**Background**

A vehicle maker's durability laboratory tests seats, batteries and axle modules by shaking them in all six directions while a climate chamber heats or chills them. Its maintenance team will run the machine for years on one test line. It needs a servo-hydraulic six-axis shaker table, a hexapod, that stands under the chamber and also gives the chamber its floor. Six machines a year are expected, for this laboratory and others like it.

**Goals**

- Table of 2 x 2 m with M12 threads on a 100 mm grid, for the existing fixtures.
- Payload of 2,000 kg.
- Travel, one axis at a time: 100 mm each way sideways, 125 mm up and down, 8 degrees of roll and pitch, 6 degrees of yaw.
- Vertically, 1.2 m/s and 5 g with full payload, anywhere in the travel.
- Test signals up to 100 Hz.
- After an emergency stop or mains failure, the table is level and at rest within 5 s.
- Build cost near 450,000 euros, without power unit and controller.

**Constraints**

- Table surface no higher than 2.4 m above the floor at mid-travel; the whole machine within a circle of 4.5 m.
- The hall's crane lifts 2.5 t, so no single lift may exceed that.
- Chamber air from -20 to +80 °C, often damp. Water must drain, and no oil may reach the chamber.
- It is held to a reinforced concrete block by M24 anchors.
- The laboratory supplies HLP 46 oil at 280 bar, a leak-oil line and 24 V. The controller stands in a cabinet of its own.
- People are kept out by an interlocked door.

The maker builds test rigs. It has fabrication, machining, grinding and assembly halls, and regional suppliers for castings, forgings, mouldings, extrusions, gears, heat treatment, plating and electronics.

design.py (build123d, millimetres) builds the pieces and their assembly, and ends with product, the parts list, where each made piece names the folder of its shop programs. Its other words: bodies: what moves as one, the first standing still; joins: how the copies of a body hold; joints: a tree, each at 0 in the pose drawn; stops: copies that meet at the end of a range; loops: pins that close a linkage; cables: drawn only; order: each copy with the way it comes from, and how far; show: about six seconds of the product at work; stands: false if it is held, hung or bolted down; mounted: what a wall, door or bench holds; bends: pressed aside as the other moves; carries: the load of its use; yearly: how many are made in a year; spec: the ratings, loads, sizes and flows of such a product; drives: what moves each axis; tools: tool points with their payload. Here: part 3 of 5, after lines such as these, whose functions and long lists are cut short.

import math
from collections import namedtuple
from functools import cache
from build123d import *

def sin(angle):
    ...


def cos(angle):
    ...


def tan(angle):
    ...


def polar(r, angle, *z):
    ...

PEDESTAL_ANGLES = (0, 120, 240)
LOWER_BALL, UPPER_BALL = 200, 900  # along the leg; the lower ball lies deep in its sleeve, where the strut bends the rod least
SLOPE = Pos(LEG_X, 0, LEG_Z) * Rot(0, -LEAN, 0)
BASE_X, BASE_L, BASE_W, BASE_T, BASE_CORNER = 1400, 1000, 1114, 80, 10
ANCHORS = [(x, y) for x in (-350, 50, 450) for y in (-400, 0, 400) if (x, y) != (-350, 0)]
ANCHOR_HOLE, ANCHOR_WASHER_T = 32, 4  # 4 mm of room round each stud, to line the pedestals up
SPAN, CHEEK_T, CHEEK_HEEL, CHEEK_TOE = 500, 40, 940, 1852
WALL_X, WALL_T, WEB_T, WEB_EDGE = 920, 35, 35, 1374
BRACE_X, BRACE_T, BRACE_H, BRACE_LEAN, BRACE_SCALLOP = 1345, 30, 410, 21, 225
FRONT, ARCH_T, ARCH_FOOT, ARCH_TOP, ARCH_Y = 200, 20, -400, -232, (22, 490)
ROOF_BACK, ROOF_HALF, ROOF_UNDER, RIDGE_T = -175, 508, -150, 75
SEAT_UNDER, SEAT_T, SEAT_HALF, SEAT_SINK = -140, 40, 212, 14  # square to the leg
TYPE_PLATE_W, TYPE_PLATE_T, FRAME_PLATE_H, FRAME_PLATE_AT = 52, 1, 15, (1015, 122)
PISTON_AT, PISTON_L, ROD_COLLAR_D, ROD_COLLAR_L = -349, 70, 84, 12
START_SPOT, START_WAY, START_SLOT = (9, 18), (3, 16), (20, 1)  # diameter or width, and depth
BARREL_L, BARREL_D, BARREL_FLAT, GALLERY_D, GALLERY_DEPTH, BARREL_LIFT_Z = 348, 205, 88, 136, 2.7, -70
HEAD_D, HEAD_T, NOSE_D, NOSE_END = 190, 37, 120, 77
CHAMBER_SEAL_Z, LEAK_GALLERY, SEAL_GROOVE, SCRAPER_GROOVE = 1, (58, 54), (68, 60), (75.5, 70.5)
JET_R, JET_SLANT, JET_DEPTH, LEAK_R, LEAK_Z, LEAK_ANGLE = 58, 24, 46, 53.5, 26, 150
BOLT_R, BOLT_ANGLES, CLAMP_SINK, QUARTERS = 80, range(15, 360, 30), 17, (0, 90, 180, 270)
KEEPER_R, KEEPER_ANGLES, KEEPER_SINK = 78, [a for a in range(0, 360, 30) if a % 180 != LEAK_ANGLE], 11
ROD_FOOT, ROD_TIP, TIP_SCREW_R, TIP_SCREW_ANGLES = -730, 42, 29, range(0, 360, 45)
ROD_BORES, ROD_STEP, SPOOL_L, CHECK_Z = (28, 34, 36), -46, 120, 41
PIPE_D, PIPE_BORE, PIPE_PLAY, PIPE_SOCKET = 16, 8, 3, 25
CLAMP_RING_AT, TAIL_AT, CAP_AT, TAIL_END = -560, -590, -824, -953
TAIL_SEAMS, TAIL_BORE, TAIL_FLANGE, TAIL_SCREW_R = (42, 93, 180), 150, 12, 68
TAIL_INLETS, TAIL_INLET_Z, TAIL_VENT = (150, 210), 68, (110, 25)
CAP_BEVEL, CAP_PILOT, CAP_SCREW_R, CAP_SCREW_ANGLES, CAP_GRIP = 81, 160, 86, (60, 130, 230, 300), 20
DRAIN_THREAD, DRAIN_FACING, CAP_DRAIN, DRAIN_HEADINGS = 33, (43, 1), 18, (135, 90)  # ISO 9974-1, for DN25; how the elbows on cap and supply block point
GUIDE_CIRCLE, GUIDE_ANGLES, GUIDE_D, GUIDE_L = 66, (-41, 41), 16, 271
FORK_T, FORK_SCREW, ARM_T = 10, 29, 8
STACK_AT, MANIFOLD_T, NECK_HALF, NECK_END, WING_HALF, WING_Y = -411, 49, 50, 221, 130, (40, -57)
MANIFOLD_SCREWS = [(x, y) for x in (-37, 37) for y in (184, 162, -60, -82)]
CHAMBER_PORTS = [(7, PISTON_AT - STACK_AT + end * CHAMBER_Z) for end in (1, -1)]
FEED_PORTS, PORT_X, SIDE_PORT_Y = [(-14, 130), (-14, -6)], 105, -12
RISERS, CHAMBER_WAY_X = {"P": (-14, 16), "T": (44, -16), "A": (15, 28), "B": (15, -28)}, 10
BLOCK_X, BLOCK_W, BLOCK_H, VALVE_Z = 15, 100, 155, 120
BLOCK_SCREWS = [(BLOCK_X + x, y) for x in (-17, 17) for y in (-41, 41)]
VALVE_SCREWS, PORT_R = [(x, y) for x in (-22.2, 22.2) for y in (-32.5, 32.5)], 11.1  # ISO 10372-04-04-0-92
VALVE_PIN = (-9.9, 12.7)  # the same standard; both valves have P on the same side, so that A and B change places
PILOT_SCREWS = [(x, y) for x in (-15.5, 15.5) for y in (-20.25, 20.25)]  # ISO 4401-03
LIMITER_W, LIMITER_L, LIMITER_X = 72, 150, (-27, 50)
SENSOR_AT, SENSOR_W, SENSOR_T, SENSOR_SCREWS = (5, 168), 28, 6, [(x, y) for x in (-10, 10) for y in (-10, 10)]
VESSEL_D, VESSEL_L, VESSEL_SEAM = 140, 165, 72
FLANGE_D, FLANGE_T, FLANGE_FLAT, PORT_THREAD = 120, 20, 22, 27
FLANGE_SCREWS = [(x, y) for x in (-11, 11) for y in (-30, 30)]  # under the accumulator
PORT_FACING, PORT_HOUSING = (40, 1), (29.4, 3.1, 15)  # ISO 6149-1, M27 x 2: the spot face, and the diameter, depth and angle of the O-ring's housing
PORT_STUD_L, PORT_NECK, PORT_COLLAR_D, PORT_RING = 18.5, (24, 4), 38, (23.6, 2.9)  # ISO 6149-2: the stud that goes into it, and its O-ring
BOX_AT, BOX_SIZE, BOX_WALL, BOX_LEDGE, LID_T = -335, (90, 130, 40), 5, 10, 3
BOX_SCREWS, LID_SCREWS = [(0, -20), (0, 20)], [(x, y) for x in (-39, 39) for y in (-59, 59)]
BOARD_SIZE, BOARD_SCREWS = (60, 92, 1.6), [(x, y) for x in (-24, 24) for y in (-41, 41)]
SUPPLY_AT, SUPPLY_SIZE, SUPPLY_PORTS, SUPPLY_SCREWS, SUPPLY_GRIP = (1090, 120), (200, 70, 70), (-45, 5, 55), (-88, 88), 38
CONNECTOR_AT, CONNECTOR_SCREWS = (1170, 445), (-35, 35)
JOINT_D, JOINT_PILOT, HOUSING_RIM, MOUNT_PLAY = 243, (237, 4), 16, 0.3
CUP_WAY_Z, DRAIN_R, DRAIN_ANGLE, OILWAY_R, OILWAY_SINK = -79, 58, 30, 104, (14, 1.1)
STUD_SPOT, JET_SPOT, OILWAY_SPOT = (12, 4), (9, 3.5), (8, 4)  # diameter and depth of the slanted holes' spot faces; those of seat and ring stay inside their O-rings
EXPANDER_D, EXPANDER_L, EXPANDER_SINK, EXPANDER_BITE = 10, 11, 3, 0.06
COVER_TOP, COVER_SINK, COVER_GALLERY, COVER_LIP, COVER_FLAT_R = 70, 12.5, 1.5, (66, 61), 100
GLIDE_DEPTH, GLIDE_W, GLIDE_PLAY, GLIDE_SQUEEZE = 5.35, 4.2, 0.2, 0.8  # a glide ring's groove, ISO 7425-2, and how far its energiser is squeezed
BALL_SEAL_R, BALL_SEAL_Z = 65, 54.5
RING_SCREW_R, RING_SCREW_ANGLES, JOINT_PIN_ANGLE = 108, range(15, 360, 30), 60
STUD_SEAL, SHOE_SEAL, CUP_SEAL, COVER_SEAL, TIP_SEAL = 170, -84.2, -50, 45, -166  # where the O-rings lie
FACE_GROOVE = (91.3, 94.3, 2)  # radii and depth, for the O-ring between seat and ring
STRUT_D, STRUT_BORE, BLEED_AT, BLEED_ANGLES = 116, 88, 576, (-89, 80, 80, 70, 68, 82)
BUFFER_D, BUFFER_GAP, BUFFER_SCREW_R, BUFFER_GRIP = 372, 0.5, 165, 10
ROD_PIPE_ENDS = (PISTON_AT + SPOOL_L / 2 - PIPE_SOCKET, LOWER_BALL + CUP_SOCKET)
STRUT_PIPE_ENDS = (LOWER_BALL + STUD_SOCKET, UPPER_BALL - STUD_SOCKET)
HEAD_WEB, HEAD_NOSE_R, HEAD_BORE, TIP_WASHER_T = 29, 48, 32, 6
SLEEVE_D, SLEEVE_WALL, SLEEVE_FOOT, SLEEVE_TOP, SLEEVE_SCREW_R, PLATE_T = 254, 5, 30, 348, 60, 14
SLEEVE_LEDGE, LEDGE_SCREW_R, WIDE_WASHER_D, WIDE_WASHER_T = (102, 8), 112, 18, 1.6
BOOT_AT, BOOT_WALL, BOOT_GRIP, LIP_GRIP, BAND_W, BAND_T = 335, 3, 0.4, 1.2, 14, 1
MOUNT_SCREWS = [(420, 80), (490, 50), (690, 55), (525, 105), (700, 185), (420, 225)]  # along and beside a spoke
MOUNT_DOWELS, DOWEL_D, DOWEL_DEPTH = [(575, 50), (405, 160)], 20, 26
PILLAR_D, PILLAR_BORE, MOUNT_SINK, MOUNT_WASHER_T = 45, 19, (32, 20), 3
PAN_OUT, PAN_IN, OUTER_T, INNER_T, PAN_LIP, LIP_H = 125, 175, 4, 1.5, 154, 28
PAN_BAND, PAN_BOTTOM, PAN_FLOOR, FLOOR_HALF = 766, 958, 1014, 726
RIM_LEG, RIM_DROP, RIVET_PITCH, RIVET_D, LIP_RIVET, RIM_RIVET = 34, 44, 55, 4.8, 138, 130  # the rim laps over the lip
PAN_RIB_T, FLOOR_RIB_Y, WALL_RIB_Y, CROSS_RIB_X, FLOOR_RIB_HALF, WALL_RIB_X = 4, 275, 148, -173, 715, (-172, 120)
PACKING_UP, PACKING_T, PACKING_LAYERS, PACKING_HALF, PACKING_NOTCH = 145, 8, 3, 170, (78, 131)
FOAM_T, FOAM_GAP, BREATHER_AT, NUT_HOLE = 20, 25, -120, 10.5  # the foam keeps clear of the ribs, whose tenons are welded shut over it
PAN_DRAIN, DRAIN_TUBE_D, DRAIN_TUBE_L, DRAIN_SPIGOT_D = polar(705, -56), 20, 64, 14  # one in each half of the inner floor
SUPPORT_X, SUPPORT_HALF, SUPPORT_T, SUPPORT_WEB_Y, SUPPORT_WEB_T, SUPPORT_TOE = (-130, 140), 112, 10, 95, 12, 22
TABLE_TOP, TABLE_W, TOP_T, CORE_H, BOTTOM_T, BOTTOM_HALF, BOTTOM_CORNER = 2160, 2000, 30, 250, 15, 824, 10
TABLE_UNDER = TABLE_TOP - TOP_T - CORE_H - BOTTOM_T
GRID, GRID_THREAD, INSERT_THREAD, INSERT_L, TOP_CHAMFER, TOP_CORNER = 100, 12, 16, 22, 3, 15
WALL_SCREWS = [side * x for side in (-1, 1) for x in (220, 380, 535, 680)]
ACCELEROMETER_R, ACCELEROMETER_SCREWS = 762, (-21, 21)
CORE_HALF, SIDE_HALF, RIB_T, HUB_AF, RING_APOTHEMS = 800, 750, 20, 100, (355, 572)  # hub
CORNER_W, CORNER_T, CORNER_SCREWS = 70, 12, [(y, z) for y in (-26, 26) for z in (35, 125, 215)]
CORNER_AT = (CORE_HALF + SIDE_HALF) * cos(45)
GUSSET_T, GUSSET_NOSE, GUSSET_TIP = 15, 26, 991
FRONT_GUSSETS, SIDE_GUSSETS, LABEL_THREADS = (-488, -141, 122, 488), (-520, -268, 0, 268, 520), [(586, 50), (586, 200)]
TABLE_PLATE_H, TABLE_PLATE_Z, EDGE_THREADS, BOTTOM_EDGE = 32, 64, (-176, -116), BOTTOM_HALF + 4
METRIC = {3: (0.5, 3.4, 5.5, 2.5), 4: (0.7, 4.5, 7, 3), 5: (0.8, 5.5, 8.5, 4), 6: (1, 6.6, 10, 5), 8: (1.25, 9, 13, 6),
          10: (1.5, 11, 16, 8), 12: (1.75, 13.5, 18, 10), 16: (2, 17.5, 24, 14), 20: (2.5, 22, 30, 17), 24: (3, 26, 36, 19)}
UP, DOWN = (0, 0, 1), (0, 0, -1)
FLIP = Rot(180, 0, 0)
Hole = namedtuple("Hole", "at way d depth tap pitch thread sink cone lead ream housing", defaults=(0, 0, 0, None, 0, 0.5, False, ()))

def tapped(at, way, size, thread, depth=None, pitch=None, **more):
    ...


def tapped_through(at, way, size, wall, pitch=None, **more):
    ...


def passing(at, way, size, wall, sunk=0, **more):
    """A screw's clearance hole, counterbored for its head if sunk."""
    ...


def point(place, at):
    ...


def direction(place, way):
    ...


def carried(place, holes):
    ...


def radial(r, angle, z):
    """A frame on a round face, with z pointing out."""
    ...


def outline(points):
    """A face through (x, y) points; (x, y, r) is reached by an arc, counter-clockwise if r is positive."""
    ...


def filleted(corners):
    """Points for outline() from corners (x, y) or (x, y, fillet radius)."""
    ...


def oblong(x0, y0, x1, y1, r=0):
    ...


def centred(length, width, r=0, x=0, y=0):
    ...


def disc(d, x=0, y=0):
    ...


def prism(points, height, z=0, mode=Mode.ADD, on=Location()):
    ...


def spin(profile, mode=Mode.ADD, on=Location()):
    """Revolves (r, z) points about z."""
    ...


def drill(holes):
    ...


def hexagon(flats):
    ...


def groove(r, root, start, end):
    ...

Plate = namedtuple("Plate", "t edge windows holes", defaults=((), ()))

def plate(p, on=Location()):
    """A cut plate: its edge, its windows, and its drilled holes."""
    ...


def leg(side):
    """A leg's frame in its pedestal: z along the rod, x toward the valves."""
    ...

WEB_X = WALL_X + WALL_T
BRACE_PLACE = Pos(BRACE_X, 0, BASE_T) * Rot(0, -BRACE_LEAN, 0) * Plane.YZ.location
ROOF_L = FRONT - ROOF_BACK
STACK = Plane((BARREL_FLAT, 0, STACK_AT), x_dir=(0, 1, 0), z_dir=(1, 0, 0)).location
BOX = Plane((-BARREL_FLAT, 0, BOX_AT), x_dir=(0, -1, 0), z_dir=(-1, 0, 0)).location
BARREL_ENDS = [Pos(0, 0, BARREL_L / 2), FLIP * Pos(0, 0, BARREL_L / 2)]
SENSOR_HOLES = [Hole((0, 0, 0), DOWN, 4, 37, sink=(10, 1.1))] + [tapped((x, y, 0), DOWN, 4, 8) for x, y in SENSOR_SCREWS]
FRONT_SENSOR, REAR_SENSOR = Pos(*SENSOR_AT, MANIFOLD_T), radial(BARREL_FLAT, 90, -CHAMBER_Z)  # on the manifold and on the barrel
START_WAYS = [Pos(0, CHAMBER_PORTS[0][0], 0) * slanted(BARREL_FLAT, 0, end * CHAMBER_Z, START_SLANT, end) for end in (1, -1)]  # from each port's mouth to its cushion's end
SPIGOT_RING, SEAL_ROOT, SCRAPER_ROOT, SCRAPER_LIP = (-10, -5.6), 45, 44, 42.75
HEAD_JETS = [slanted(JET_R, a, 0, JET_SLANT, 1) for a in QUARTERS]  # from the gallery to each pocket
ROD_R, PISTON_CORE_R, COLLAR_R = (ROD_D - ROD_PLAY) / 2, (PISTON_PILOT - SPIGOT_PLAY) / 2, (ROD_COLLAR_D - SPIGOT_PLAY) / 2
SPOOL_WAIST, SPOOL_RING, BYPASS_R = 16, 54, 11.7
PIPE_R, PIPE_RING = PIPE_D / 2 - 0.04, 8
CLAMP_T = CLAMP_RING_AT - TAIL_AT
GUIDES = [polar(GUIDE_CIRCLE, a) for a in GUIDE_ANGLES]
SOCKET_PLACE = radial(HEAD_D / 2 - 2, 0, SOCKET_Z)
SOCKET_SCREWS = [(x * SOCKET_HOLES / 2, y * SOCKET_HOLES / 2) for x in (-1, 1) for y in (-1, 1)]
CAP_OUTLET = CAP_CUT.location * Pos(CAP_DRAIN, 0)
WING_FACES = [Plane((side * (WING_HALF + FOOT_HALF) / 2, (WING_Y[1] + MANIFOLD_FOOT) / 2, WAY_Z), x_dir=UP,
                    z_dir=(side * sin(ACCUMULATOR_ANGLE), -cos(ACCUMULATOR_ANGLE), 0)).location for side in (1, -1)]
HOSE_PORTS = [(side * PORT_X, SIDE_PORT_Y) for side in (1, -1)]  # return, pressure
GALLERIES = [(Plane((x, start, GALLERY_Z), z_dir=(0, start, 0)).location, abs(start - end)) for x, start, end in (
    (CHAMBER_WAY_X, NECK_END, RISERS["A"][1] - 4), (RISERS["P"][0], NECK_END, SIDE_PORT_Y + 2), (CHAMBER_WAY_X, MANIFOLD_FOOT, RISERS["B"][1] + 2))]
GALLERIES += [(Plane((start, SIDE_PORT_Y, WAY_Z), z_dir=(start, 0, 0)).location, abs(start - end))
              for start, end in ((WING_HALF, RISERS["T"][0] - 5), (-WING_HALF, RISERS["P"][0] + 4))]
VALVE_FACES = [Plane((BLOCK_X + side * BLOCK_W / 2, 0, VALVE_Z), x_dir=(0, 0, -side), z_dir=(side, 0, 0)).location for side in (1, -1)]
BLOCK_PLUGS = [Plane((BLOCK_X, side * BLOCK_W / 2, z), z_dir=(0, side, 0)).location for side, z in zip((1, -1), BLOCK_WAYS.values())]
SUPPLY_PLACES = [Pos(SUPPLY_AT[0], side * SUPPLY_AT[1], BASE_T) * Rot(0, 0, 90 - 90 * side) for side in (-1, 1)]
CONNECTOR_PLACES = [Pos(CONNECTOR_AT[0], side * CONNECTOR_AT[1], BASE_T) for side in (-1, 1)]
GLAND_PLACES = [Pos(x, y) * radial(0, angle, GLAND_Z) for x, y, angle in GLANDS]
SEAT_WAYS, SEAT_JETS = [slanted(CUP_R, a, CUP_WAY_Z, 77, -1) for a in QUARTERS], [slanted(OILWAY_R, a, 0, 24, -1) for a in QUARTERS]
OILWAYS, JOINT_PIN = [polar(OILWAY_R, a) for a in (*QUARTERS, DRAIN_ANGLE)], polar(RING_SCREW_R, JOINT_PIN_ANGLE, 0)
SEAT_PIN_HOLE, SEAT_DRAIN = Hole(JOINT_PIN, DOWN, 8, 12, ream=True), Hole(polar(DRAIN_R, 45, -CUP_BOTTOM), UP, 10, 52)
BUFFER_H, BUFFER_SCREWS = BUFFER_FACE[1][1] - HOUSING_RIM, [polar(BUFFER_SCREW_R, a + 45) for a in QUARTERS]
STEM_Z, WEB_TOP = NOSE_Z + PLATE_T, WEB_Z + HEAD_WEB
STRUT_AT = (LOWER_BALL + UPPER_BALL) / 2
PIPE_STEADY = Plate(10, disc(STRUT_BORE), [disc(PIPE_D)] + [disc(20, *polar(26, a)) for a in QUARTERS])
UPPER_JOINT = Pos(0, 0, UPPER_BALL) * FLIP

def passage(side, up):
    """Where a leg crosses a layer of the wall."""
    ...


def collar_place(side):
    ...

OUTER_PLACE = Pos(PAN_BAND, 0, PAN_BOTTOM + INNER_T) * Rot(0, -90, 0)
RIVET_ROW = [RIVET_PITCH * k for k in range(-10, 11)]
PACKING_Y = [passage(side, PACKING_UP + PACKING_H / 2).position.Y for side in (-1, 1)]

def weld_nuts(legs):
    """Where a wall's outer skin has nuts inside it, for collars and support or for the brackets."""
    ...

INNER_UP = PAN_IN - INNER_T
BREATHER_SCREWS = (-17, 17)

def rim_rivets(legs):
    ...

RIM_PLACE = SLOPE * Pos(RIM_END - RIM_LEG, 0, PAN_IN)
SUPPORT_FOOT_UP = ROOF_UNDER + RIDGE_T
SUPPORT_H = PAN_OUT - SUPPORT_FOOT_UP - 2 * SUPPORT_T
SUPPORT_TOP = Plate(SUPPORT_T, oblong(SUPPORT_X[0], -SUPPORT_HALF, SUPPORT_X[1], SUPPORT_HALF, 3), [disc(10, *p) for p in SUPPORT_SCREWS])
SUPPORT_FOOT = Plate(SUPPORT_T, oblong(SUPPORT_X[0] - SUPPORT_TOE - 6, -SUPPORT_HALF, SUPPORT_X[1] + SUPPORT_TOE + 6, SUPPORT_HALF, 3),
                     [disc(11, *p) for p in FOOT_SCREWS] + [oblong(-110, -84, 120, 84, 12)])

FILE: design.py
SUPPORT_WEB = Plate(SUPPORT_WEB_T, oblong(SUPPORT_X[0], 0, SUPPORT_X[1], SUPPORT_H))


@cache
def make_support_top():
    with BuildPart() as top:
        plate(SUPPORT_TOP)
    return top.part


@cache
def make_support_foot():
    with BuildPart() as foot:
        plate(SUPPORT_FOOT)
    return foot.part


@cache
def make_support_web():
    with BuildPart() as web:
        plate(SUPPORT_WEB)
    return web.part


# ---------------------------------------------------------------- table
def rib(length, start=0, end=0, screws=(), holes=()):
    """A flat bar on edge along x, mitred at its ends, with threads for the top plate."""
    half = RIB_T / 2
    edge = [(-half * tan(start), -half), (length - half * tan(end), -half), (length + half * tan(end), half), (half * tan(start), half)]
    return Plate(CORE_H, edge, holes=[tapped((x, 0, CORE_H), DOWN, 8, 19) for x in screws] + list(holes))


WALL_HALF, CELL = SIDE_HALF + RIB_T / 2, CORE_HALF - RIB_T
CORNERS = [Rot(0, 0, a + 45) * Pos(CORNER_AT, 0, 0) for a in QUARTERS]
CORNER_SCREW_PLACES = [at * Pos(CORNER_T, y, z) * Rot(0, 90, 0) for at in CORNERS for y, z in CORNER_SCREWS]
CORE_WALLS = [Rot(0, 0, a) * Pos(-WALL_HALF, RIB_T / 2 - CORE_HALF) for a in QUARTERS]
CORE_WALL = rib(2 * WALL_HALF, -45, 45, [WALL_HALF + x for x in range(-600, 601, 200)], carried(CORE_WALLS[0].inverse(), [
    *[h for at in CORNER_SCREW_PLACES if at.position.Y < -abs(at.position.X) for h in carried(at, [tapped((0, 0, -CORNER_T), DOWN, 6, 10, 12)])],
    *[tapped((x, -CORE_HALF, z), (0, 1, 0), 16, 24, 30) for x, z in LABEL_THREADS], *[tapped((x, RIB_T / 2 - CORE_HALF, 0), UP, 8, 18) for x in WALL_SCREWS]]))
SPOKES = {angle: Rot(0, 0, angle) * Pos(HUB_AF / 2, 0) for angle in range(0, 360, 60)}
SHORT_SPOKE = rib(CELL - HUB_AF / 2, screws=(50, 220, 400, 580))
LEFT_SPOKE, RIGHT_SPOKE = (rib(CELL / sin(60) - HUB_AF / 2, end=end, screws=(60, 190, 410, 580, 760)) for end in (-30, 30))
RING_HALVES = [a * tan(30) - RIB_T / 2 / cos(30) for a in RING_APOTHEMS]
INNER_RIB, OUTER_RIB = (rib(2 * half, -30, 30, [half + x for x in screws]) for half, screws in zip(RING_HALVES, ((-70, 70), (-215, 0, 215))))
RING_RIBS = [[Rot(0, 0, angle) * Pos(-half, a) for angle in SPOKES] for a, half in zip(RING_APOTHEMS, RING_HALVES)]
HUB = Plate(CORE_H, hexagon(HUB_AF), holes=[tapped(polar(32, a, CORE_H), DOWN, 8, 19) for a in SPOKES])
CORNER_PLATE = Plate(CORNER_T, oblong(-CORNER_W / 2, 0, CORNER_W / 2, CORE_H), holes=[passing((y, z, CORNER_T), DOWN, 6, CORNER_T) for y, z in CORNER_SCREWS])
CORNER_WINDOWS = [[(173, 222, 6), (224, 222, 5), (224, 207, 5), (173, 163, 6)], [(146, 213, 6), (146, 128, 6), (84, 62, 6), (84, 150, 6)],
                  [(18, 226, 6), (59, 226, 6), (59, 168, 6), (18, 118, 6)], [(59, 121, 6), (59, 26, 14), (18, 22, 14), (18, 70, 6)]]
SIDE_WINDOWS = [[(108, 222, 5), (152, 222, 5), (152, 208, 5), (108, 152, 5)], [(22, 226, 6), (86, 226, 6), (86, 204, 6), (22, 128, 6)],
                [(86, 178, 6), (86, 112, 6), (22, 28, 6), (22, 102, 6)]]
CORNER_REACH = GUSSET_TIP / cos(45) - CORNER_AT - CORNER_T


def gusset(reach, foot, windows, screws, foot_screw):
    """A windowed rib under the top plate's overhang."""
    return Plate(GUSSET_T, [(0, 0), (foot, 0), (reach, CORE_H - GUSSET_NOSE), (reach, CORE_H), (0, CORE_H)], windows,
                 [tapped((x, CORE_H, GUSSET_T / 2), (0, -1, 0), 8, 18, 21) for x in screws] + [tapped((foot_screw, 0, GUSSET_T / 2), (0, 1, 0), 8, 15, 18)])


SIDE_GUSSET = gusset(GUSSET_TIP - CORE_HALF, BOTTOM_HALF - CORE_HALF, [*map(filleted, SIDE_WINDOWS)], (100, 176), 12)
CORNER_GUSSET = gusset(CORNER_REACH, 57, [*map(filleted, CORNER_WINDOWS), disc(20, 94, 212)], (60, 150, 276), 22)
ON_EDGE = Pos(0, GUSSET_T / 2, 0) * Rot(90, 0, 0)

SIDE_GUSSET_PLACES = ([Pos(x, side * CORE_HALF) * Rot(0, 0, side * 90) * ON_EDGE for side in (-1, 1) for x in FRONT_GUSSETS]
                      + [Rot(0, 0, a) * Pos(CORE_HALF, y) * ON_EDGE for a in (0, 180) for y in SIDE_GUSSETS])
CORNER_GUSSET_PLACES = [at * Pos(CORNER_T, 0) * ON_EDGE for at in CORNERS]
CORE = {"Hub": (HUB, [Rot(0, 0, 30)]), "Short spoke": (SHORT_SPOKE, [SPOKES[0], SPOKES[180]]), "Left spoke": (LEFT_SPOKE, [SPOKES[60], SPOKES[240]]),
        "Right spoke": (RIGHT_SPOKE, [SPOKES[120], SPOKES[300]]), "Inner rib": (INNER_RIB, RING_RIBS[0]), "Outer rib": (OUTER_RIB, RING_RIBS[1]),
        "Core wall": (CORE_WALL, CORE_WALLS), "Side gusset": (SIDE_GUSSET, SIDE_GUSSET_PLACES), "Corner gusset": (CORNER_GUSSET, CORNER_GUSSET_PLACES)}
CORE_THREADS = [h for member, places in CORE.values() for at in places for h in carried(at, member.holes)]
TOP_SCREWS, UNDER_SCREWS = ([h.at[:2] for h in CORE_THREADS if h.way[2] * way > 0.9] for way in (-1, 1))
TABLE_MOUNT_SCREWS, TABLE_DOWELS = ([point(Rot(0, 0, a + side * 60), (x, -side * y))[:2] for a in PEDESTAL_ANGLES for side in (-1, 1) for x, y in pattern]
                                    for pattern in (MOUNT_SCREWS, MOUNT_DOWELS))
GRID_LINES = range((GRID - TABLE_W) // 2, TABLE_W // 2, GRID)
GRID_POINTS = [(x, y) for x in GRID_LINES for y in GRID_LINES]
ACCELEROMETER_PLACES = [Rot(0, 0, a) * Pos(ACCELEROMETER_R, 0) * FLIP for a in PEDESTAL_ANGLES]
# The mounts' screws pass through both plates and the pillars between them: a leg pulls the top plate on to the ribs, and the heads are reached from above
TOP_PLATE = Plate(TOP_T, centred(TABLE_W, TABLE_W, TOP_CORNER), holes=(
    [tapped_through((x, y, TOP_T), DOWN, INSERT_THREAD, TOP_T, pitch=1.5) for x, y in GRID_POINTS]
    + [passing((x, y, TOP_T), DOWN, 8, TOP_T, cone=17.92) for x, y in TOP_SCREWS]
    + [passing((x, y, TOP_T), DOWN, 16, TOP_T)._replace(sink=MOUNT_SINK) for x, y in TABLE_MOUNT_SCREWS]))
PILLAR = Plate(CORE_H, disc(PILLAR_D), [disc(PILLAR_BORE)])
BOTTOM_PLATE = Plate(BOTTOM_T, centred(2 * BOTTOM_EDGE, 2 * BOTTOM_EDGE, BOTTOM_CORNER), [disc(PILLAR_BORE, *p) for p in TABLE_MOUNT_SCREWS], (
    [passing((x, y, 0), UP, 8, BOTTOM_T) for x, y in UNDER_SCREWS] + [Hole((x, y, 0), UP, DOWEL_D, BOTTOM_T + 2, ream=True) for x, y in TABLE_DOWELS]
    + [tapped((x, -BOTTOM_EDGE, BOTTOM_T / 2), (0, 1, 0), 5, 10) for x in EDGE_THREADS]
    + [h for at in ACCELEROMETER_PLACES for h in carried(at, [tapped((x, 0, 0), DOWN, 5, 11.5, 13) for x in ACCELEROMETER_SCREWS])]))
TABLE_TYPE_PLATE = Plate(TYPE_PLATE_T, centred(TYPE_PLATE_W, TABLE_PLATE_H, 2))
DAMPING_MAT = Plate(8, [(-30, 90), (30, 90), (165, 325), (-165, 325)])
TABLE_INSULATION = Plate(10, [p for a in PEDESTAL_ANGLES for p in (polar(760, a - 17), polar(760, a + 17), polar(270, a + 20), polar(270, a + 100))])


@cache
def make_top_plate():
    with BuildPart() as top:
        prism(TOP_PLATE.edge, TOP_T)
        chamfer(top.edges().group_by(Axis.Z)[-1], TOP_CHAMFER)
        drill(TOP_PLATE.holes)
    return top.part


@cache
def make_bottom_plate():
    with BuildPart() as bottom:
        plate(BOTTOM_PLATE)
    return bottom.part


@cache
def make_pillar():
    with BuildPart() as pillar:
        plate(PILLAR)
    return pillar.part


@cache
def make_hub():
    with BuildPart() as hub:
        plate(HUB)
    return hub.part


@cache
def make_short_spoke():
    with BuildPart() as spoke:
        plate(SHORT_SPOKE)
    return spoke.part


@cache
def make_left_spoke():
    with BuildPart() as spoke:
        plate(LEFT_SPOKE)
    return spoke.part


@cache
def make_right_spoke():
    with BuildPart() as spoke:
        plate(RIGHT_SPOKE)
    return spoke.part


@cache
def make_inner_rib():
    with BuildPart() as ring:
        plate(INNER_RIB)
    return ring.part


@cache
def make_outer_rib():
    with BuildPart() as ring:
        plate(OUTER_RIB)
    return ring.part


@cache
def make_core_wall():
    with BuildPart() as wall:
        plate(CORE_WALL)
    return wall.part


@cache
def make_corner_plate():
    with BuildPart() as corner:
        plate(CORNER_PLATE)
    return corner.part


@cache
def make_side_gusset():
    with BuildPart() as web:
        plate(SIDE_GUSSET)
    return web.part


@cache
def make_corner_gusset():
    with BuildPart() as web:
        plate(CORNER_GUSSET)
    return web.part


@cache
def make_table_type_plate():
    with BuildPart() as tag:
        plate(TABLE_TYPE_PLATE)
    return tag.part


@cache
def make_damping_mat():
    with BuildPart() as mat:
        plate(DAMPING_MAT)
    return mat.part


@cache
def make_table_insulation():
    with BuildPart() as insulation:
        plate(TABLE_INSULATION)
    return insulation.part


# ---------------------------------------------------------------- bought parts
def shank(d, length, top=0):
    return [(0, -length), (d * 0.42, -length), (d / 2, d * 0.08 - length), (d / 2, top)]


@cache
def make_cap_screw(d, length):
    head, key = METRIC[d][2:]
    with BuildPart() as screw:
        spin([*shank(d, length), (head / 2, 0), (head / 2, d), (0, d)])
        prism(hexagon(key), -0.55 * d, d, Mode.SUBTRACT)
    return screw.part


@cache
def make_sunk_screw(d, length):
    with BuildPart() as screw:
        spin([*shank(d, length, -0.62 * d), (1.12 * d, 0), (0, 0)])
        prism(hexagon(METRIC[d][3] - 1), -0.44 * d, 0, Mode.SUBTRACT)
    return screw.part


@cache
def make_button_screw(d, length):
    with BuildPart() as screw:
        spin([*shank(d, length), (0.875 * d, 0), (0.875 * d, 0.1 * d), (0.4 * d, 0.55 * d, d), (0, 0.55 * d)])
        prism(hexagon(0.62 * d), -0.35 * d, 0.55 * d, Mode.SUBTRACT)
    return screw.part


@cache
def make_tapping_screw():
    with BuildPart() as screw:
        spin([(0, -13), (0.35, -13), (1.75, -10.2), (1.75, 0), (3.3, 0), (3.3, 1.7), (2.25, 2.9), (0, 2.9)])
        prism(hexagon(2.5), -1.5, 2.9, Mode.SUBTRACT)
    return screw.part


@cache
def make_set_screw(d, length, bore=0):
    with BuildPart() as screw:
        spin([*shank(d, length), (0, 0)])
        prism(hexagon(d / 2), -2.5, 0, Mode.SUBTRACT)
        if bore:
            prism(disc(bore), -length, 0, Mode.SUBTRACT)
    return screw.part


@cache
def make_o_ring(bore, cord):
    with BuildPart() as ring:
        spin([((bore + cord) / 2 + r, z) for r, z in (polar(cord / 2, a) for a in range(0, 360, 30))])
    return ring.part


@cache
def make_blind_rivet(grip):
    with BuildPart() as rivet:
        spin([(0, -grip - 4), (2.4, -grip - 4), (3.2, -grip), (RIVET_D / 2, -grip), (RIVET_D / 2, 0), (5, 0), (3, 1.8), (0, 1.8)])
    return rivet.part


@cache
def make_screw_plug(d, length, collar, key):
    with BuildPart() as plug:
        spin([*shank(d, length), (collar / 2, 0), (collar / 2, 4), (0, 4)])
        prism(hexagon(key), -5, 4, Mode.SUBTRACT)
    return plug.part


@cache
def make_anchor_stud():
    with BuildPart() as stud:
        spin([*shank(24, 116), (0, 0)])
    return stud.part


@cache
def make_anchor_nut():
    with BuildPart() as nut:
        foot, top = ANCHOR_WASHER_T, 40
        prism(hexagon(36), top - foot, foot)
        spin([(12, foot), (17.5, foot), (22, foot + 2.5), (22, top - 2.5), (17.5, top), (12, top)], Mode.INTERSECT)
        spin(oblong(12.5, 0, 30, foot))
    return nut.part


@cache
def make_washer(bore, d, t):
    with BuildPart() as washer:
        spin(oblong(bore / 2, 0, d / 2, t))
    return washer.part


@cache
def make_dowel(d, length):
    with BuildPart() as dowel:
        spin([(0, 0), (0.4 * d, 0), (d / 2, 0.1 * d), (d / 2, length - 0.1 * d), (0.4 * d, length), (0, length)])
    return dowel.part


@cache
def make_thread_insert():
    with BuildPart() as insert:
        spin(oblong(GRID_THREAD / 2, -INSERT_L, INSERT_THREAD / 2, 0))
    return insert.part


@cache
def make_weld_nut():
    with BuildPart() as nut:
        prism(hexagon(14), 6.5)
        prism(disc(NUT_HOLE - 0.3), -0.9)
        prism(disc(8), 8, -1, Mode.SUBTRACT)
    return nut.part


@cache
def make_rod_seal():
    with BuildPart() as seal:
        spin([(40.3, 0), (44.8, 0), (SEAL_ROOT, 6), (44.4, 7.5), (42.5, 4), (40.6, 7.5), (ROD_R, 6)])
    return seal.part


@cache
def make_scraper():
    with BuildPart() as scraper:
        spin([(41, 0), (SCRAPER_ROOT, 0), (SCRAPER_ROOT, 5), (42.3, 5), (40.8, 7), (ROD_R, 7), (ROD_R, 6), (41, 3.5)])
    return scraper.part


@cache
def make_glide_ring(r, squeeze=0):
    with BuildPart() as ring:
        spin(oblong(r - squeeze, GLIDE_PLAY, r + GLIDE_DEPTH, GLIDE_W))  # in one with its O-ring
    return ring.part


@cache
def make_expander_plug():
    r = (EXPANDER_D + EXPANDER_BITE) / 2
    with BuildPart() as plug:
        spin([(0, -EXPANDER_L), (r, -EXPANDER_L), (r, 0), (3, 0), (3, -2.2), (0, -0.4, 3.45)])  # the sleeve, with its ball driven in
    return plug.part


@cache
def make_band_clamp(r):
    with BuildPart() as band:
        spin(oblong(r, 0, r + BAND_T, BAND_W))
        with Locations((r + 5.5, 0, BAND_W / 2)):
            Cylinder(5, 26, rotation=(90, 0, 0))
    return band.part


@cache
def make_accumulator():
    with BuildPart() as vessel:
        r, top, seat = VESSEL_D / 2, VESSEL_L, -PORT_FACING[1]
        stud = [(7, seat - PORT_STUD_L), (PORT_THREAD / 2, seat - PORT_STUD_L), *groove(PORT_THREAD / 2, PORT_NECK[0] / 2, seat - PORT_NECK[1], seat)[:3],
                (PORT_COLLAR_D / 2, seat), (PORT_COLLAR_D / 2, 12)]
        spin(filleted([*stud, (r - 28, 16, 45), (r, 42, 45), (r, top - 33, 45), (r - 27, top - 7, 40),
                       (14, top), (8, top), (8, top - 8), (r - 31, top - 16), (r - 8, top - 38), (r - 8, 47), (r - 32, 25), (7, 19)]))
        spin([(r - 1, VESSEL_SEAM - 4), (r + 1, VESSEL_SEAM - 3), (r + 1, VESSEL_SEAM + 3), (r - 1, VESSEL_SEAM + 4)])  # the shells' weld
        prism(hexagon(41), 11, 1)
        prism(disc(14), 12, mode=Mode.SUBTRACT)
    return vessel.part


@cache
def make_gas_valve():
    with BuildPart() as valve:
        spin([*shank(16, 8), (14, 0), (14, 4), (11, 4), (11, 22), (0, 22)])
        prism(hexagon(27), 13, 6)
    return valve.part


def valve_face(height):
    """The screws' holes, the ports and the locating pin of ISO 10372-04."""
    prism(disc(2.4, *VALVE_PIN), -2)
    drill([Hole((x, y, 0), UP, 8.5, height) for x, y in VALVE_SCREWS] + [Hole(polar(PORT_R, a, 0), UP, 8.2, height) for a in QUARTERS])


SERVO_FOOT = 31


@cache
def make_servo_valve():
    with BuildPart() as valve:
        prism(centred(62, 80, 7), SERVO_FOOT)
        prism(centred(66, 48, 4), 36, 4)
        prism(centred(28, 98, 3), 28, 8)  # the spool's end caps
        prism(centred(56, 50, 5), 6, 40)  # the torque motor's flange and cover
        extrude(Pos(0, 0, 40) * outline(centred(44, 58, 10)), 34, dir=UP, taper=6)
        prism(centred(30, 16, 1), 1, 74)  # name plate
        for x, y in centred(49, 38):
            prism(disc(5.5, x, y), 4, 46)
        for turn in (0, 180):
            side = radial(33, turn, 22)
            prism(disc(22), 3, on=side)  # filter plug
            prism(hexagon(8), -4, 3, Mode.SUBTRACT, side)
            for x, y in centred(18, 18):  # the end cap's screws
                prism(disc(6, x, y), 3, on=radial(49, turn + 90, 22))
        prism(disc(20), 46, on=Pos(0, 0, 56) * Rot(-90, 0, 0))  # connector
        prism(centred(26, 26, 3), 8, 24, on=Pos(0, 0, 56) * Rot(-90, 0, 0))
        valve_face(SERVO_FOOT)
    return valve.part


PILOT = Plane((LIMITER_X[1], -10, 34), x_dir=UP, z_dir=(1, 0, 0)).location
LIMITER_ENDS = [Pos(sum(LIMITER_X) / 2, end * LIMITER_L / 2, LIMITER_W / 2) * Rot(-end * 90, 0, 0) for end in (-1, 1)]
LIMITER_CAP_SCREWS = [tapped((x, y, 0), DOWN, 10, 18) for x, y in centred(48, 48)]
LIMITER_HOLES = carried(PILOT, [tapped((x, y, 0), DOWN, 5, 9) for x, y in PILOT_SCREWS]) + [h for end in LIMITER_ENDS for h in carried(end, LIMITER_CAP_SCREWS)]


@cache
def make_limiting_valve():
    with BuildPart() as valve:
        prism(oblong(LIMITER_X[0], -LIMITER_L / 2, LIMITER_X[1], LIMITER_L / 2), LIMITER_W)
        valve_face(LIMITER_W)
        drill(LIMITER_HOLES + [Hole((*VALVE_PIN, LIMITER_W), DOWN, 3.5, 3)])
    return valve.part


@cache
def make_limiter_cap():
    with BuildPart() as cap:
        prism(centred(74, 70, 2), 22)
        for screw in LIMITER_CAP_SCREWS:
            spin([*shank(10, 14, 22), (7.5, 22), (7.5, 31), (0, 31)], on=Pos(*screw.at))
            prism(hexagon(8), -5, 31, Mode.SUBTRACT, Pos(*screw.at))
        drill([Hole((37, 0, 11), (-1, 0, 0), 6, 6)])  # the bleed screw's recess
    return cap.part


@cache
def make_pilot_valve():
    with BuildPart() as valve:
        prism(centred(46, 68, 2), 52)
        prism(centred(16, 58, 1), 1, 52)  # name plate
        end = Pos(0, 0, 26) * Rot(-90, 0, 0)
        prism(disc(36), 39, on=end)  # the spool's screw plug
        prism(hexagon(10), -5, 39, Mode.SUBTRACT, end)
        drill([passing((x, y, 52), DOWN, 5, 52, sunk=9) for x, y in PILOT_SCREWS])
    return valve.part


@cache
def make_pilot_coil():
    with BuildPart() as coil:
        spin([(0, 0), (22, 0), (22, 48), (20, 50), (15, 50), (15, 68), (13, 70), (0, 70)])
        prism(oblong(-14, 0, 14, 24), 30, 3)
    return coil.part


@cache
def make_coil_plug():
    with BuildPart() as plug:
        prism(centred(28, 28, 3), 16)
        prism(disc(6), 3, 16)  # its centre screw
        prism(centred(6, 1), -1.2, 19, Mode.SUBTRACT)
    return plug.part


@cache
def make_pressure_sensor():
    with BuildPart() as sensor:
        prism(centred(SENSOR_W, SENSOR_W, 2), SENSOR_T)
        prism(centred(12, SENSOR_W, 1), 14)
        drill([passing((x, y, 0), UP, 4, SENSOR_T) for x, y in SENSOR_SCREWS] + [Hole((0, 0, 0), UP, 4, 4)])
    return sensor.part


@cache
def make_accelerometer():
    with BuildPart() as sensor:
        prism(centred(54, 36, 4), 5)
        prism(centred(30, 36, 3), 24)
        prism(disc(14), 72, -36, on=Pos(0, 0, 16) * Rot(90, 0, 0))  # the bus's two plugs
        drill([passing((x, 0, 0), UP, 5, 5) for x in ACCELEROMETER_SCREWS])
    return sensor.part


HOSE_END_L, LEAK_NIPPLE_L, ELBOW_H, ELBOW_L, ELBOW_STUD_L, ELBOW_BORE = 62, 26, 30, 75, 18, 25
STRAIGHT_END, BENT_END = Pos(0, 0, 14), Pos(0, 0, 24) * Rot(0, 45, 0) * Pos(0, 0, 18)


@cache
def make_hose_fitting(bent):
    """An ISO 6149 stud with the swivel nut and ferrule of its DN19 hose; the bent one holds the nut clear of the barrel."""
    end = BENT_END if bent else STRAIGHT_END
    with BuildPart() as fitting:
        spin([*shank(PORT_THREAD, 16), (0, 0)])
        prism(hexagon(32), 10)
        prism(hexagon(36), 22, on=end)
        spin([(0, 22), (13, 22), (13, 25), (18, 25), (18, HOSE_END_L), (0, HOSE_END_L)], on=end)
        for d, mode in ((26, Mode.ADD), (16, Mode.SUBTRACT)):
            prism(disc(d), 44, -16, mode)
            prism(disc(d - 1), HOSE_END_L + 22, -22, mode, end)
    return fitting.part


@cache
def make_hose_nipple(d, thread, flats, length):
    with BuildPart() as nipple:
        spin([*shank(d, thread), (flats / 2 - 1, 0), (flats / 2 - 1, length), (0, length)])
        prism(hexagon(flats), length / 4)
        prism(disc(round(0.55 * d)), length + thread, -thread, Mode.SUBTRACT)
    return nipple.part


@cache
def make_drain_elbow():
    """An adjustable stud elbow with the ferrule of its DN25 hose, which leaves along x."""
    outlet = radial(0, 0, ELBOW_H)
    with BuildPart() as elbow:
        spin([*shank(DRAIN_THREAD, ELBOW_STUD_L), (0, 0)])
        prism(disc(40), 2)
        prism(hexagon(41), 8, 2)
        prism(centred(34, 34, 6), ELBOW_H + 7, 10)
        spin([(0, 0), (15, 0), (15, 32), (20, 32), (20, ELBOW_L), (0, ELBOW_L)], on=outlet)
        prism(disc(ELBOW_BORE), ELBOW_STUD_L + ELBOW_H + 6, -ELBOW_STUD_L, Mode.SUBTRACT)
        prism(disc(ELBOW_BORE - 1), ELBOW_L, mode=Mode.SUBTRACT, on=outlet)
    return elbow.part


@cache
def make_tail_vent():
    with BuildPart() as vent:
        spin([*shank(16, 12), (10, 0), (10, 14), (8, 16), (0, 16)])
        prism(hexagon(22), 6)
        prism(disc(9), 24, -12, Mode.SUBTRACT)
        prism(disc(6), 24, -12, Mode.SUBTRACT, Pos(0, 0, 10) * Rot(90, 0, 0))
    return vent.part


@cache
def make_transducer_probe():
    with BuildPart() as probe:
        spin([(0, -312), (5, -312), (5, -ARM_T), (6, -ARM_T), (6, 0), (0, 0)])
        prism(hexagon(17), 5)
    return probe.part


@cache
def make_measuring_tube():
    with BuildPart() as tube:
        spin([(0, -305), (7, -305), (7, -FORK_T), (8, -FORK_T), (8, 0), (0, 0)])
        prism(hexagon(19), 4)
        prism(disc(11), 309, -305, Mode.SUBTRACT)
    return tube.part


@cache
def make_tail_socket():
    with BuildPart() as socket:
        prism(centred(26, 26, 3), 3)
        spin([(0, -10), (7, -10), (7, 8), (8, 8), (8, 18), (5, 22), (0, 22)])
        drill([passing((x, y, 0), UP, 3, 3) for x, y in SOCKET_SCREWS])
    return socket.part


@cache
def make_gland():
    with BuildPart() as gland:
        spin([(0, -8), (6, -8), (6, 5.5), (8.3, 5.5), (8.3, 17), (6, 22), (0, 22)])
        prism(hexagon(15), 3.5)
        prism(disc(7), 30, -8, Mode.SUBTRACT)
    return gland.part


@cache
def make_base_connector():
    with BuildPart() as connector:
        prism(centred(86, 40, 5), 5)
        prism(centred(52, 40, 5), 55)
        drill([passing((x, 0, 0), UP, 6, 5) for x in CONNECTOR_SCREWS])
    return connector.part


@cache
def make_breather():
    with BuildPart() as breather:
        prism(centred(30, 46, 3), 6)
        prism(centred(30, 24, 2), 30)
        prism(disc(14), 40)
        drill([Hole((0, y, 0), UP, 4, 6) for y in BREATHER_SCREWS])
    return breather.part


# ---------------------------------------------------------------- places
def each(frames, *places):
    return [frame * place for frame in frames for place in places or [Location()]]


def spots(points, z=0):
    return [Pos(x, y, z) for x, y in points]


def circle(r, angles, z=0):
    return [Pos(*polar(r, a, z)) for a in angles]


def along(*stations):
    return [Pos(0, 0, z) for z in stations]


def aimed(ports, heading):
    """Each leg's elbow on its port's spot face, turned to a heading in its own half of the pedestal."""
    ways = [direction(port.inverse() * PEDESTALS[k // 2], polar(1, heading * (2 * (k % 2) - 1), 0)) for k, port in enumerate(ports)]
    return [port * Pos(0, 0, -DRAIN_FACING[1]) * Rot(0, 0, math.degrees(math.atan2(y, x))) for port, (x, y, _) in zip(ports, ways)]


PEDESTALS = [Rot(0, 0, a) for a in PEDESTAL_ANGLES]
BETWEEN = each(PEDESTALS, Rot(0, 0, 60))
LEG_WALLS, PLAIN_WALLS, HALVES = each(PEDESTALS, SLOPE), each(BETWEEN, SLOPE), [Location(), Rot(0, 0, 180)]
LEGS = each(PEDESTALS, leg(-1), leg(1))
PISTONS, STACKS, BOXES = each(LEGS, *along(PISTON_AT)), each(LEGS, STACK), each(LEGS, BOX)
HEADS = each(PISTONS, *BARREL_ENDS)
CLAMPS, TAILS, CAPS, FORKS, ARMS = (each(LEGS, Pos(0, 0, z) * FLIP) for z in (CLAMP_RING_AT, TAIL_AT, CAP_AT, ROD_FOOT, TAIL_AT - TAIL_FLANGE - GUIDE_L))
BLOCKS, WINGS = each(STACKS, *along(MANIFOLD_T)), each(STACKS, *WING_FACES)
LIMITERS = each(BLOCKS, VALVE_FACES[1])
PILOTS = each(LIMITERS, PILOT)
LOWERS, UPPERS = each(LEGS, *along(LOWER_BALL)), each(LEGS, UPPER_JOINT)
JOINTS = each(LEGS, Pos(0, 0, LOWER_BALL), UPPER_JOINT)
STRUTS = [at * Pos(0, 0, STRUT_AT) * Rot(0, 0, angle) for at, angle in zip(LEGS, BLEED_ANGLES)]
PIPE_RINGS = [z for low, high in (ROD_PIPE_ENDS, STRUT_PIPE_ENDS) for z in (low + PIPE_RING, high - PIPE_PLAY - PIPE_RING)]
ANCHOR_PLACES = each(PEDESTALS, *spots([(BASE_X + x, y) for x, y in ANCHORS], BASE_T))
SUPPLIES, CONNECTORS = each(PEDESTALS, *SUPPLY_PLACES), each(PEDESTALS, *CONNECTOR_PLACES)
COLLARS = each(LEG_WALLS, *map(collar_place, (-1, 1)))
GAP_SEALS = each(LEG_WALLS, *[passage(side, PAN_IN) * Rot(0, 0, 90 - 90 * side) for side in (-1, 1)])
CORE_PLACE = Pos(0, 0, TABLE_UNDER + BOTTOM_T)
FACING_OUT = Plane.YZ.location
FOAM_LAYERS = along(PAN_OUT + OUTER_T, PAN_OUT + OUTER_T + FOAM_T)
RIB_ON_EDGE = Pos(0, PAN_RIB_T / 2, 0) * Rot(90, 0, 0)
SENSORS = each(LEGS, STACK * FRONT_SENSOR, Pos(0, 0, PISTON_AT) * REAR_SENSOR)
ACCELEROMETERS = each(along(TABLE_UNDER), *ACCELEROMETER_PLACES)
TABLE_CONNECTOR = LEG_WALLS[1] * Pos(0, 0, SUPPORT_FOOT_UP)

PLACES = {
    "Base plate": each(PEDESTALS, Pos(BASE_X, 0, 0)),
    "Left cheek": each(PEDESTALS, Pos(CHEEK_HEEL, -SPAN, BASE_T) * Rot(90, 0, 0)),
    "Right cheek": each(PEDESTALS, Pos(CHEEK_HEEL, SPAN, BASE_T) * Rot(90, 180, 0)),
    "Inner wall": each(PEDESTALS, Pos(WALL_X, 0, BASE_T) * FACING_OUT),
    "Centre web": each(PEDESTALS, Pos(WEB_X, WEB_T / 2, BASE_T) * Rot(90, 0, 0)),
    "Brace": each(each(PEDESTALS, BRACE_PLACE), Pos(0, 0, BRACE_T) * Rot(0, 180, 0), Location()),
    "Foot weld": PEDESTALS,
    "Ridge bar": each(LEG_WALLS, *along(ROOF_UNDER)),
    "Seat plate": each(LEGS, *along(SEAT_UNDER)),
    "Arch plate": each(LEG_WALLS, Pos(FRONT, 0, ARCH_FOOT) * FACING_OUT),
    "Roof weld": each(each(LEG_WALLS, Pos(ROOF_BACK + ROOF_L / 2, 0, 0)), *HALVES[::-1]),
    "Frame type plate": [Pos(FRAME_PLATE_AT[0], -SPAN - CHEEK_T, FRAME_PLATE_AT[1]) * Rot(90, 0, 0)],
    "Anchor stud": each(ANCHOR_PLACES, *along(36)),
    "Anchor nut": ANCHOR_PLACES,
    "Supply block": SUPPLIES,
    "Supply screw": each(SUPPLIES, *spots([(x, 0) for x in SUPPLY_SCREWS], SUPPLY_GRIP)),
    "Hose nipple": each(SUPPLIES, *spots([(x, 0) for x in SUPPLY_PORTS[:2]], SUPPLY_SIZE[2] - PORT_FACING[1])),
    "Supply leak nipple": aimed(each(SUPPLIES, Pos(SUPPLY_PORTS[2], 0, SUPPLY_SIZE[2])), DRAIN_HEADINGS[1]),
    "Base connector": CONNECTORS,
    "Connector screw": each(CONNECTORS, *spots([(x, 0) for x in CONNECTOR_SCREWS], 5)),
    "Barrel": PISTONS,
    "Cushion check valve": each(each(PISTONS, *START_WAYS), *along(-START_SPOT[1] - 0.5)),
    "Bearing head": HEADS,
    "Head jet": each(each(HEADS, *HEAD_JETS), *along(-3)),
    "Leak plug": each(HEADS, *circle(LEAK_R, [LEAK_ANGLE], NOSE_END)),
    "Head leak nipple": each(HEADS, radial(HEAD_D / 2 - 1, LEAK_ANGLE, LEAK_Z)),
    "Rod seal": each(HEADS, Pos(0, 0, SEAL_GROOVE[0]) * FLIP),
    "Scraper": each(HEADS, *along(SCRAPER_GROOVE[1])),
    "Chamber seal": each(HEADS, *along(CHAMBER_SEAL_Z)),
    "Spigot ring": each(HEADS, *along(sum(SPIGOT_RING) / 2)),
    "Gallery ring": each(HEADS, *along(-GALLERY_DEPTH / 2)),
    "Keeper screw": each(HEADS[::2], *circle(KEEPER_R, KEEPER_ANGLES, HEAD_T - KEEPER_SINK)),
    "Roof screw": each(LEGS, *circle(BOLT_R, BOLT_ANGLES, SEAT_UNDER + SEAT_T - SEAT_SINK)),
    "Clamp ring": CLAMPS,
    "Clamp screw": each(CLAMPS, *circle(BOLT_R, BOLT_ANGLES, CLAMP_T - CLAMP_SINK)),
    "Tail tube": TAILS,
    "Tail screw": each(TAILS, *circle(TAIL_SCREW_R, QUARTERS, TAIL_FLANGE)),
    "Tail leak nipple": each(TAILS, *[radial(HEAD_D / 2 - 1, a, TAIL_INLET_Z) for a in TAIL_INLETS]),
    "Tail vent": each(TAILS, radial(HEAD_D / 2 - 1, *TAIL_VENT)),
    "Guide bar": each(TAILS, *spots(GUIDES, TAIL_FLANGE)),
    "Probe arm": ARMS,
    "Arm screw": each(ARMS, *spots(GUIDES, ARM_T)),
    "Transducer probe": each(ARMS, *along(ARM_T)),
    "Cap ring": each(CAPS, *along(-5)),
    "Tail cap": CAPS,
    "Cap screw": each(CAPS, *circle(CAP_SCREW_R, CAP_SCREW_ANGLES, CAP_GRIP)),
    "Cap leak nipple": aimed(each(CAPS, CAP_OUTLET), DRAIN_HEADINGS[0]),
    "Tail socket": each(CAPS, SOCKET_PLACE),
    "Socket screw": each(each(CAPS, SOCKET_PLACE), *spots(SOCKET_SCREWS, 3)),
    "Piston rod": PISTONS,
    "Piston sleeve": PISTONS,
    "Check valve": each(PISTONS, *[radial(COLLAR_R - 1.5, 0, z) for z in (-CHECK_Z, CHECK_Z)]),
    "Oil spool": PISTONS,
    "Relief valve": each(PISTONS, Pos(0, 0, -SPOOL_L / 2) * FLIP),
    "Spool ring": each(PISTONS, *along(SPOOL_RING)),
    "Step ring": each(PISTONS, *along(-SPOOL_RING)),
    "Rod pipe": each(LEGS, *along((sum(ROD_PIPE_ENDS) - PIPE_PLAY) / 2)),
    "Strut pipe": each(LEGS, *along(STRUT_AT - PIPE_PLAY / 2)),
    "Pipe steady": each(LEGS, *along(STRUT_AT - PIPE_STEADY.t / 2)),
    "Pipe ring": each(LEGS, *along(*PIPE_RINGS)),
    "Guide fork": FORKS,
    "Fork screw": each(FORKS, *spots([(0, -FORK_SCREW), (0, FORK_SCREW)], FORK_T)),
    "Measuring tube": each(FORKS, *along(FORK_T)),
    "Manifold": STACKS,

    "Manifold screw": each(STACKS, *spots(MANIFOLD_SCREWS, MANIFOLD_T - 11)),
    "Port ring": each(STACKS, *spots(CHAMBER_PORTS, 1)),
    "Feed ring": each(STACKS, *spots(FEED_PORTS, 0.75)),
    "Riser ring": each(STACKS, *spots(RISERS.values(), MANIFOLD_T - 0.75)),
    "Gallery plug": each(STACKS, *[face for face, _ in GALLERIES]),
    "Port nipple": each(STACKS, *[at * FLIP * turn for at, turn in zip(spots(HOSE_PORTS, PORT_FACING[1]), HALVES)]),
    "Sensor ring": each(SENSORS, *along(-SENSOR_HOLES[0].sink[1] / 2)),
    "Pressure sensor": SENSORS,
    "Sensor screw": each(SENSORS, *spots(SENSOR_SCREWS, SENSOR_T)),
    "Flange ring": each(WINGS, *along(-1)),
    "Accumulator flange": WINGS,
    "Flange screw": each(WINGS, *spots(FLANGE_SCREWS, FLANGE_T - 9)),
    "Accumulator ring": each(WINGS, *along(FLANGE_T - PORT_FACING[1] - PORT_RING[1] / 2)),
    "Accumulator": each(WINGS, *along(FLANGE_T)),
    "Gas valve": each(WINGS, *along(FLANGE_T + VESSEL_L)),
    "Valve block": BLOCKS,
    "Block plug": each(BLOCKS, *BLOCK_PLUGS),
    "Block screw": each(BLOCKS, *spots(BLOCK_SCREWS, BLOCK_H - 14)),
    "Servo valve": each(BLOCKS, VALVE_FACES[0], VALVE_FACES[1] * Pos(0, 0, LIMITER_W)),
    "Valve screw": each(each(BLOCKS, VALVE_FACES[0]), *spots(VALVE_SCREWS, SERVO_FOOT)),
    "Stack screw": each(LIMITERS, *spots(VALVE_SCREWS, LIMITER_W + SERVO_FOOT)),
    "Limiting valve": LIMITERS,
    "Limiter cap": each(LIMITERS, *LIMITER_ENDS),
    "Pilot valve": PILOTS,
    "Pilot coil": each(PILOTS, Pos(0, -34, 26) * Rot(90, 0, 0)),
    "Coil plug": each(PILOTS, Pos(0, -52, 50)),
    "Pilot screw": each(PILOTS, *spots(PILOT_SCREWS, 43)),
    "Junction box": BOXES,
    "Box screw": each(BOXES, *spots(BOX_SCREWS, BOX_WALL)),
    "Gland": each(BOXES, *GLAND_PLACES),
    "Terminal board": each(BOXES, *along(BOX_LEDGE)),
    "Board screw": each(BOXES, *spots(BOARD_SCREWS, BOX_LEDGE + BOARD_SIZE[2])),
    "Box lid": each(BOXES, *along(BOX_SIZE[2])),
    "Lid screw": each(BOXES, *spots(LID_SCREWS, BOX_SIZE[2] + LID_T)),
    "Rod head": LOWERS,
    "Tip ring": each(LOWERS, *along(TIP_SEAL)),
    "Tip washer": each(LOWERS, *along(WEB_TOP)),
    "Tip screw": each(LOWERS, *circle(TIP_SCREW_R, TIP_SCREW_ANGLES, WEB_TOP + TIP_WASHER_T)),
    "Sleeve": each(LEGS, *along(SLEEVE_FOOT)),
    "Sleeve plate": each(LEGS, *along(SLEEVE_FOOT)),
    "Sleeve screw": each(each(LEGS, *circle(SLEEVE_SCREW_R, [a + 45 for a in QUARTERS], SLEEVE_FOOT + 9)), FLIP),
    "Ledge washer": each(LOWERS, *circle(LEDGE_SCREW_R, QUARTERS, COVER_TOP + SLEEVE_LEDGE[1])),
    "Ledge screw": each(LOWERS, *circle(LEDGE_SCREW_R, QUARTERS, COVER_TOP + SLEEVE_LEDGE[1] + WIDE_WASHER_T)),
    "Ball seat": LOWERS,
    "Upper seat": UPPERS,
    "Seat ring": each(LOWERS, *along(CUP_SEAL)),
    "Seat plug": each(each(JOINTS, *SEAT_WAYS), *along(-EXPANDER_SINK)),
    "Seat jet": each(each(JOINTS, *SEAT_JETS), *along(-JET_SPOT[1])),
    "Seat pin": each(JOINTS, Pos(*JOINT_PIN) * Pos(0, 0, -SEAT_PIN_HOLE.depth)),
    "Oilway ring": each(JOINTS, *spots(OILWAYS, -OILWAY_SINK[1] / 2)),
    "Face ring": each(JOINTS, *along(-FACE_GROOVE[2] / 2)),
    "Ball shoe": JOINTS,
    "Shoe ring": each(JOINTS, *along(SHOE_SEAL)),
    "Retaining ring": JOINTS,
    "Glide ring": JOINTS,
    "Cover ring": each(JOINTS, *along(COVER_SEAL)),
    "Ball seal": each(JOINTS, *along(BALL_SEAL_Z)),
    "Joint cover": JOINTS,
    "Joint screw": each(JOINTS, *circle(RING_SCREW_R, RING_SCREW_ANGLES, COVER_TOP - COVER_SINK)),
    "Ball stud": LOWERS,
    "Stud ring": each(LOWERS, *along(STUD_SEAL)),
    "Upper stud": UPPERS,
    "Upper stud ring": each(UPPERS, *along(STUD_SEAL)),
    "Stop buffer": UPPERS,
    "Buffer washer": each(UPPERS, *spots(BUFFER_SCREWS, HOUSING_RIM + BUFFER_GRIP)),
    "Buffer screw": each(UPPERS, *spots(BUFFER_SCREWS, HOUSING_RIM + BUFFER_GRIP + WIDE_WASHER_T)),
    "Stop ring": UPPERS,
    "Strut": STRUTS,
    "Bleed plug": each(STRUTS, radial(STRUT_D / 2 - 1, 0, BLEED_AT - STRUT_AT)),
    "Lower boot": each(LEGS, *along(BOOT_AT)),
    "Lower band": each(LEGS, Pos(0, 0, BOOT_AT - 1) * Rot(0, 0, 180)),
    "Upper boot": UPPERS,
    "Upper band": each(UPPERS, Pos(0, 0, -12) * Rot(0, 0, 180)),
    "Left mount": UPPERS[0::2],
    "Right mount": UPPERS[1::2],
    "Mount dowel": spots(TABLE_DOWELS, TABLE_UNDER - DOWEL_DEPTH),
    "Mount washer": spots(TABLE_MOUNT_SCREWS, TABLE_TOP - MOUNT_SINK[1]),
    "Mount screw": spots(TABLE_MOUNT_SCREWS, TABLE_TOP - MOUNT_SINK[1] + MOUNT_WASHER_T),
    "Pillar": spots(TABLE_MOUNT_SCREWS, TABLE_UNDER + BOTTOM_T),
    "Bottom plate": along(TABLE_UNDER),
    **{name: each([CORE_PLACE], *places) for name, (_, places) in CORE.items()},
    "Corner plate": each(each([CORE_PLACE], *CORNERS), FACING_OUT),
    "Corner screw": each([CORE_PLACE], *CORNER_SCREW_PLACES),
    "Table type plate": [CORE_PLACE * Pos(sum(FRONT_GUSSETS[1:3]) / 2, -CORE_HALF, TABLE_PLATE_Z) * Rot(90, 0, 0)],
    "Gusset screw": each(spots(UNDER_SCREWS, TABLE_UNDER), FLIP),
    "Damping mat": [CORE_PLACE * Rot(0, 0, a) for a in SPOKES],
    "Table insulation": along(TABLE_UNDER - TABLE_INSULATION.t),
    "Top plate": along(TABLE_TOP - TOP_T),
    "Top screw": spots(TOP_SCREWS, TABLE_TOP),
    "Thread insert": spots(GRID_POINTS, TABLE_TOP - 1),
    "Accelerometer": ACCELEROMETERS,
    "Accelerometer screw": each(ACCELEROMETERS, *spots([(x, 0) for x in ACCELEROMETER_SCREWS], 5)),
    "Table connector": [TABLE_CONNECTOR],
    "Table connector screw": each([TABLE_CONNECTOR], *spots([(x, 0) for x in CONNECTOR_SCREWS], 5)),
    "Bottom sheet": each(HALVES, *along(PAN_BOTTOM)),
    "Outer leg skin": each(PEDESTALS, OUTER_PLACE),
    "Outer plain skin": each(BETWEEN, OUTER_PLACE),
    "Leg wall nut": each(LEG_WALLS, *spots(weld_nuts(True), PAN_OUT + OUTER_T)),
    "Plain wall nut": each(PLAIN_WALLS, *spots(weld_nuts(False), PAN_OUT + OUTER_T)),
    "Drain tube": each(HALVES, Pos(*PAN_DRAIN, PAN_FLOOR)),
    "Drain nipple": each(HALVES, Pos(*PAN_DRAIN, PAN_FLOOR - DRAIN_TUBE_L) * FLIP),
    "Floor rib": each(HALVES, Pos(0, FLOOR_RIB_Y, PAN_BOTTOM + INNER_T) * RIB_ON_EDGE),
    "Wall rib": each(PLAIN_WALLS, *[Pos(0, side * WALL_RIB_Y, PAN_OUT + OUTER_T) * RIB_ON_EDGE for side in (-1, 1)]),
    "Cross rib": each(LEG_WALLS, Pos(CROSS_RIB_X, 0, PAN_OUT + OUTER_T) * Rot(0, 0, 90) * RIB_ON_EDGE),
    "Floor foam": each(HALVES, *along(PAN_BOTTOM + INNER_T, PAN_BOTTOM + INNER_T + FOAM_T)),
    "Leg foam": each(LEG_WALLS, *FOAM_LAYERS),
    "Plain foam": each(PLAIN_WALLS, *FOAM_LAYERS),
    "Floor sheet": each(HALVES, *along(PAN_FLOOR - INNER_T)),
    "Inner leg skin": each(LEG_WALLS, *along(INNER_UP)),
    "Leg panel": each(LEG_WALLS, Pos(0, 0, PAN_IN) * FLIP, *along(INNER_UP)),
    "Inner plain skin": each(PLAIN_WALLS, *along(INNER_UP)),
    "Leg rim": each(PEDESTALS, RIM_PLACE),
    "Plain rim": each(BETWEEN, RIM_PLACE),
    "Leg packing": each(LEG_WALLS, *[Pos(0, y, PACKING_UP + k * PACKING_T) for y in PACKING_Y for k in range(PACKING_LAYERS)]),
    "Lip rivet": each(LEG_WALLS + PLAIN_WALLS, *[Pos(PAN_LIP, y, LIP_RIVET) * Rot(0, 90, 0) for y in RIVET_ROW]),
    "Rim rivet": [at * Pos(RIM_RIVET, y, PAN_IN + INNER_T) for walls, legs in ((LEG_WALLS, True), (PLAIN_WALLS, False)) for at in walls for y in rim_rivets(legs)],
    "Collar": COLLARS,
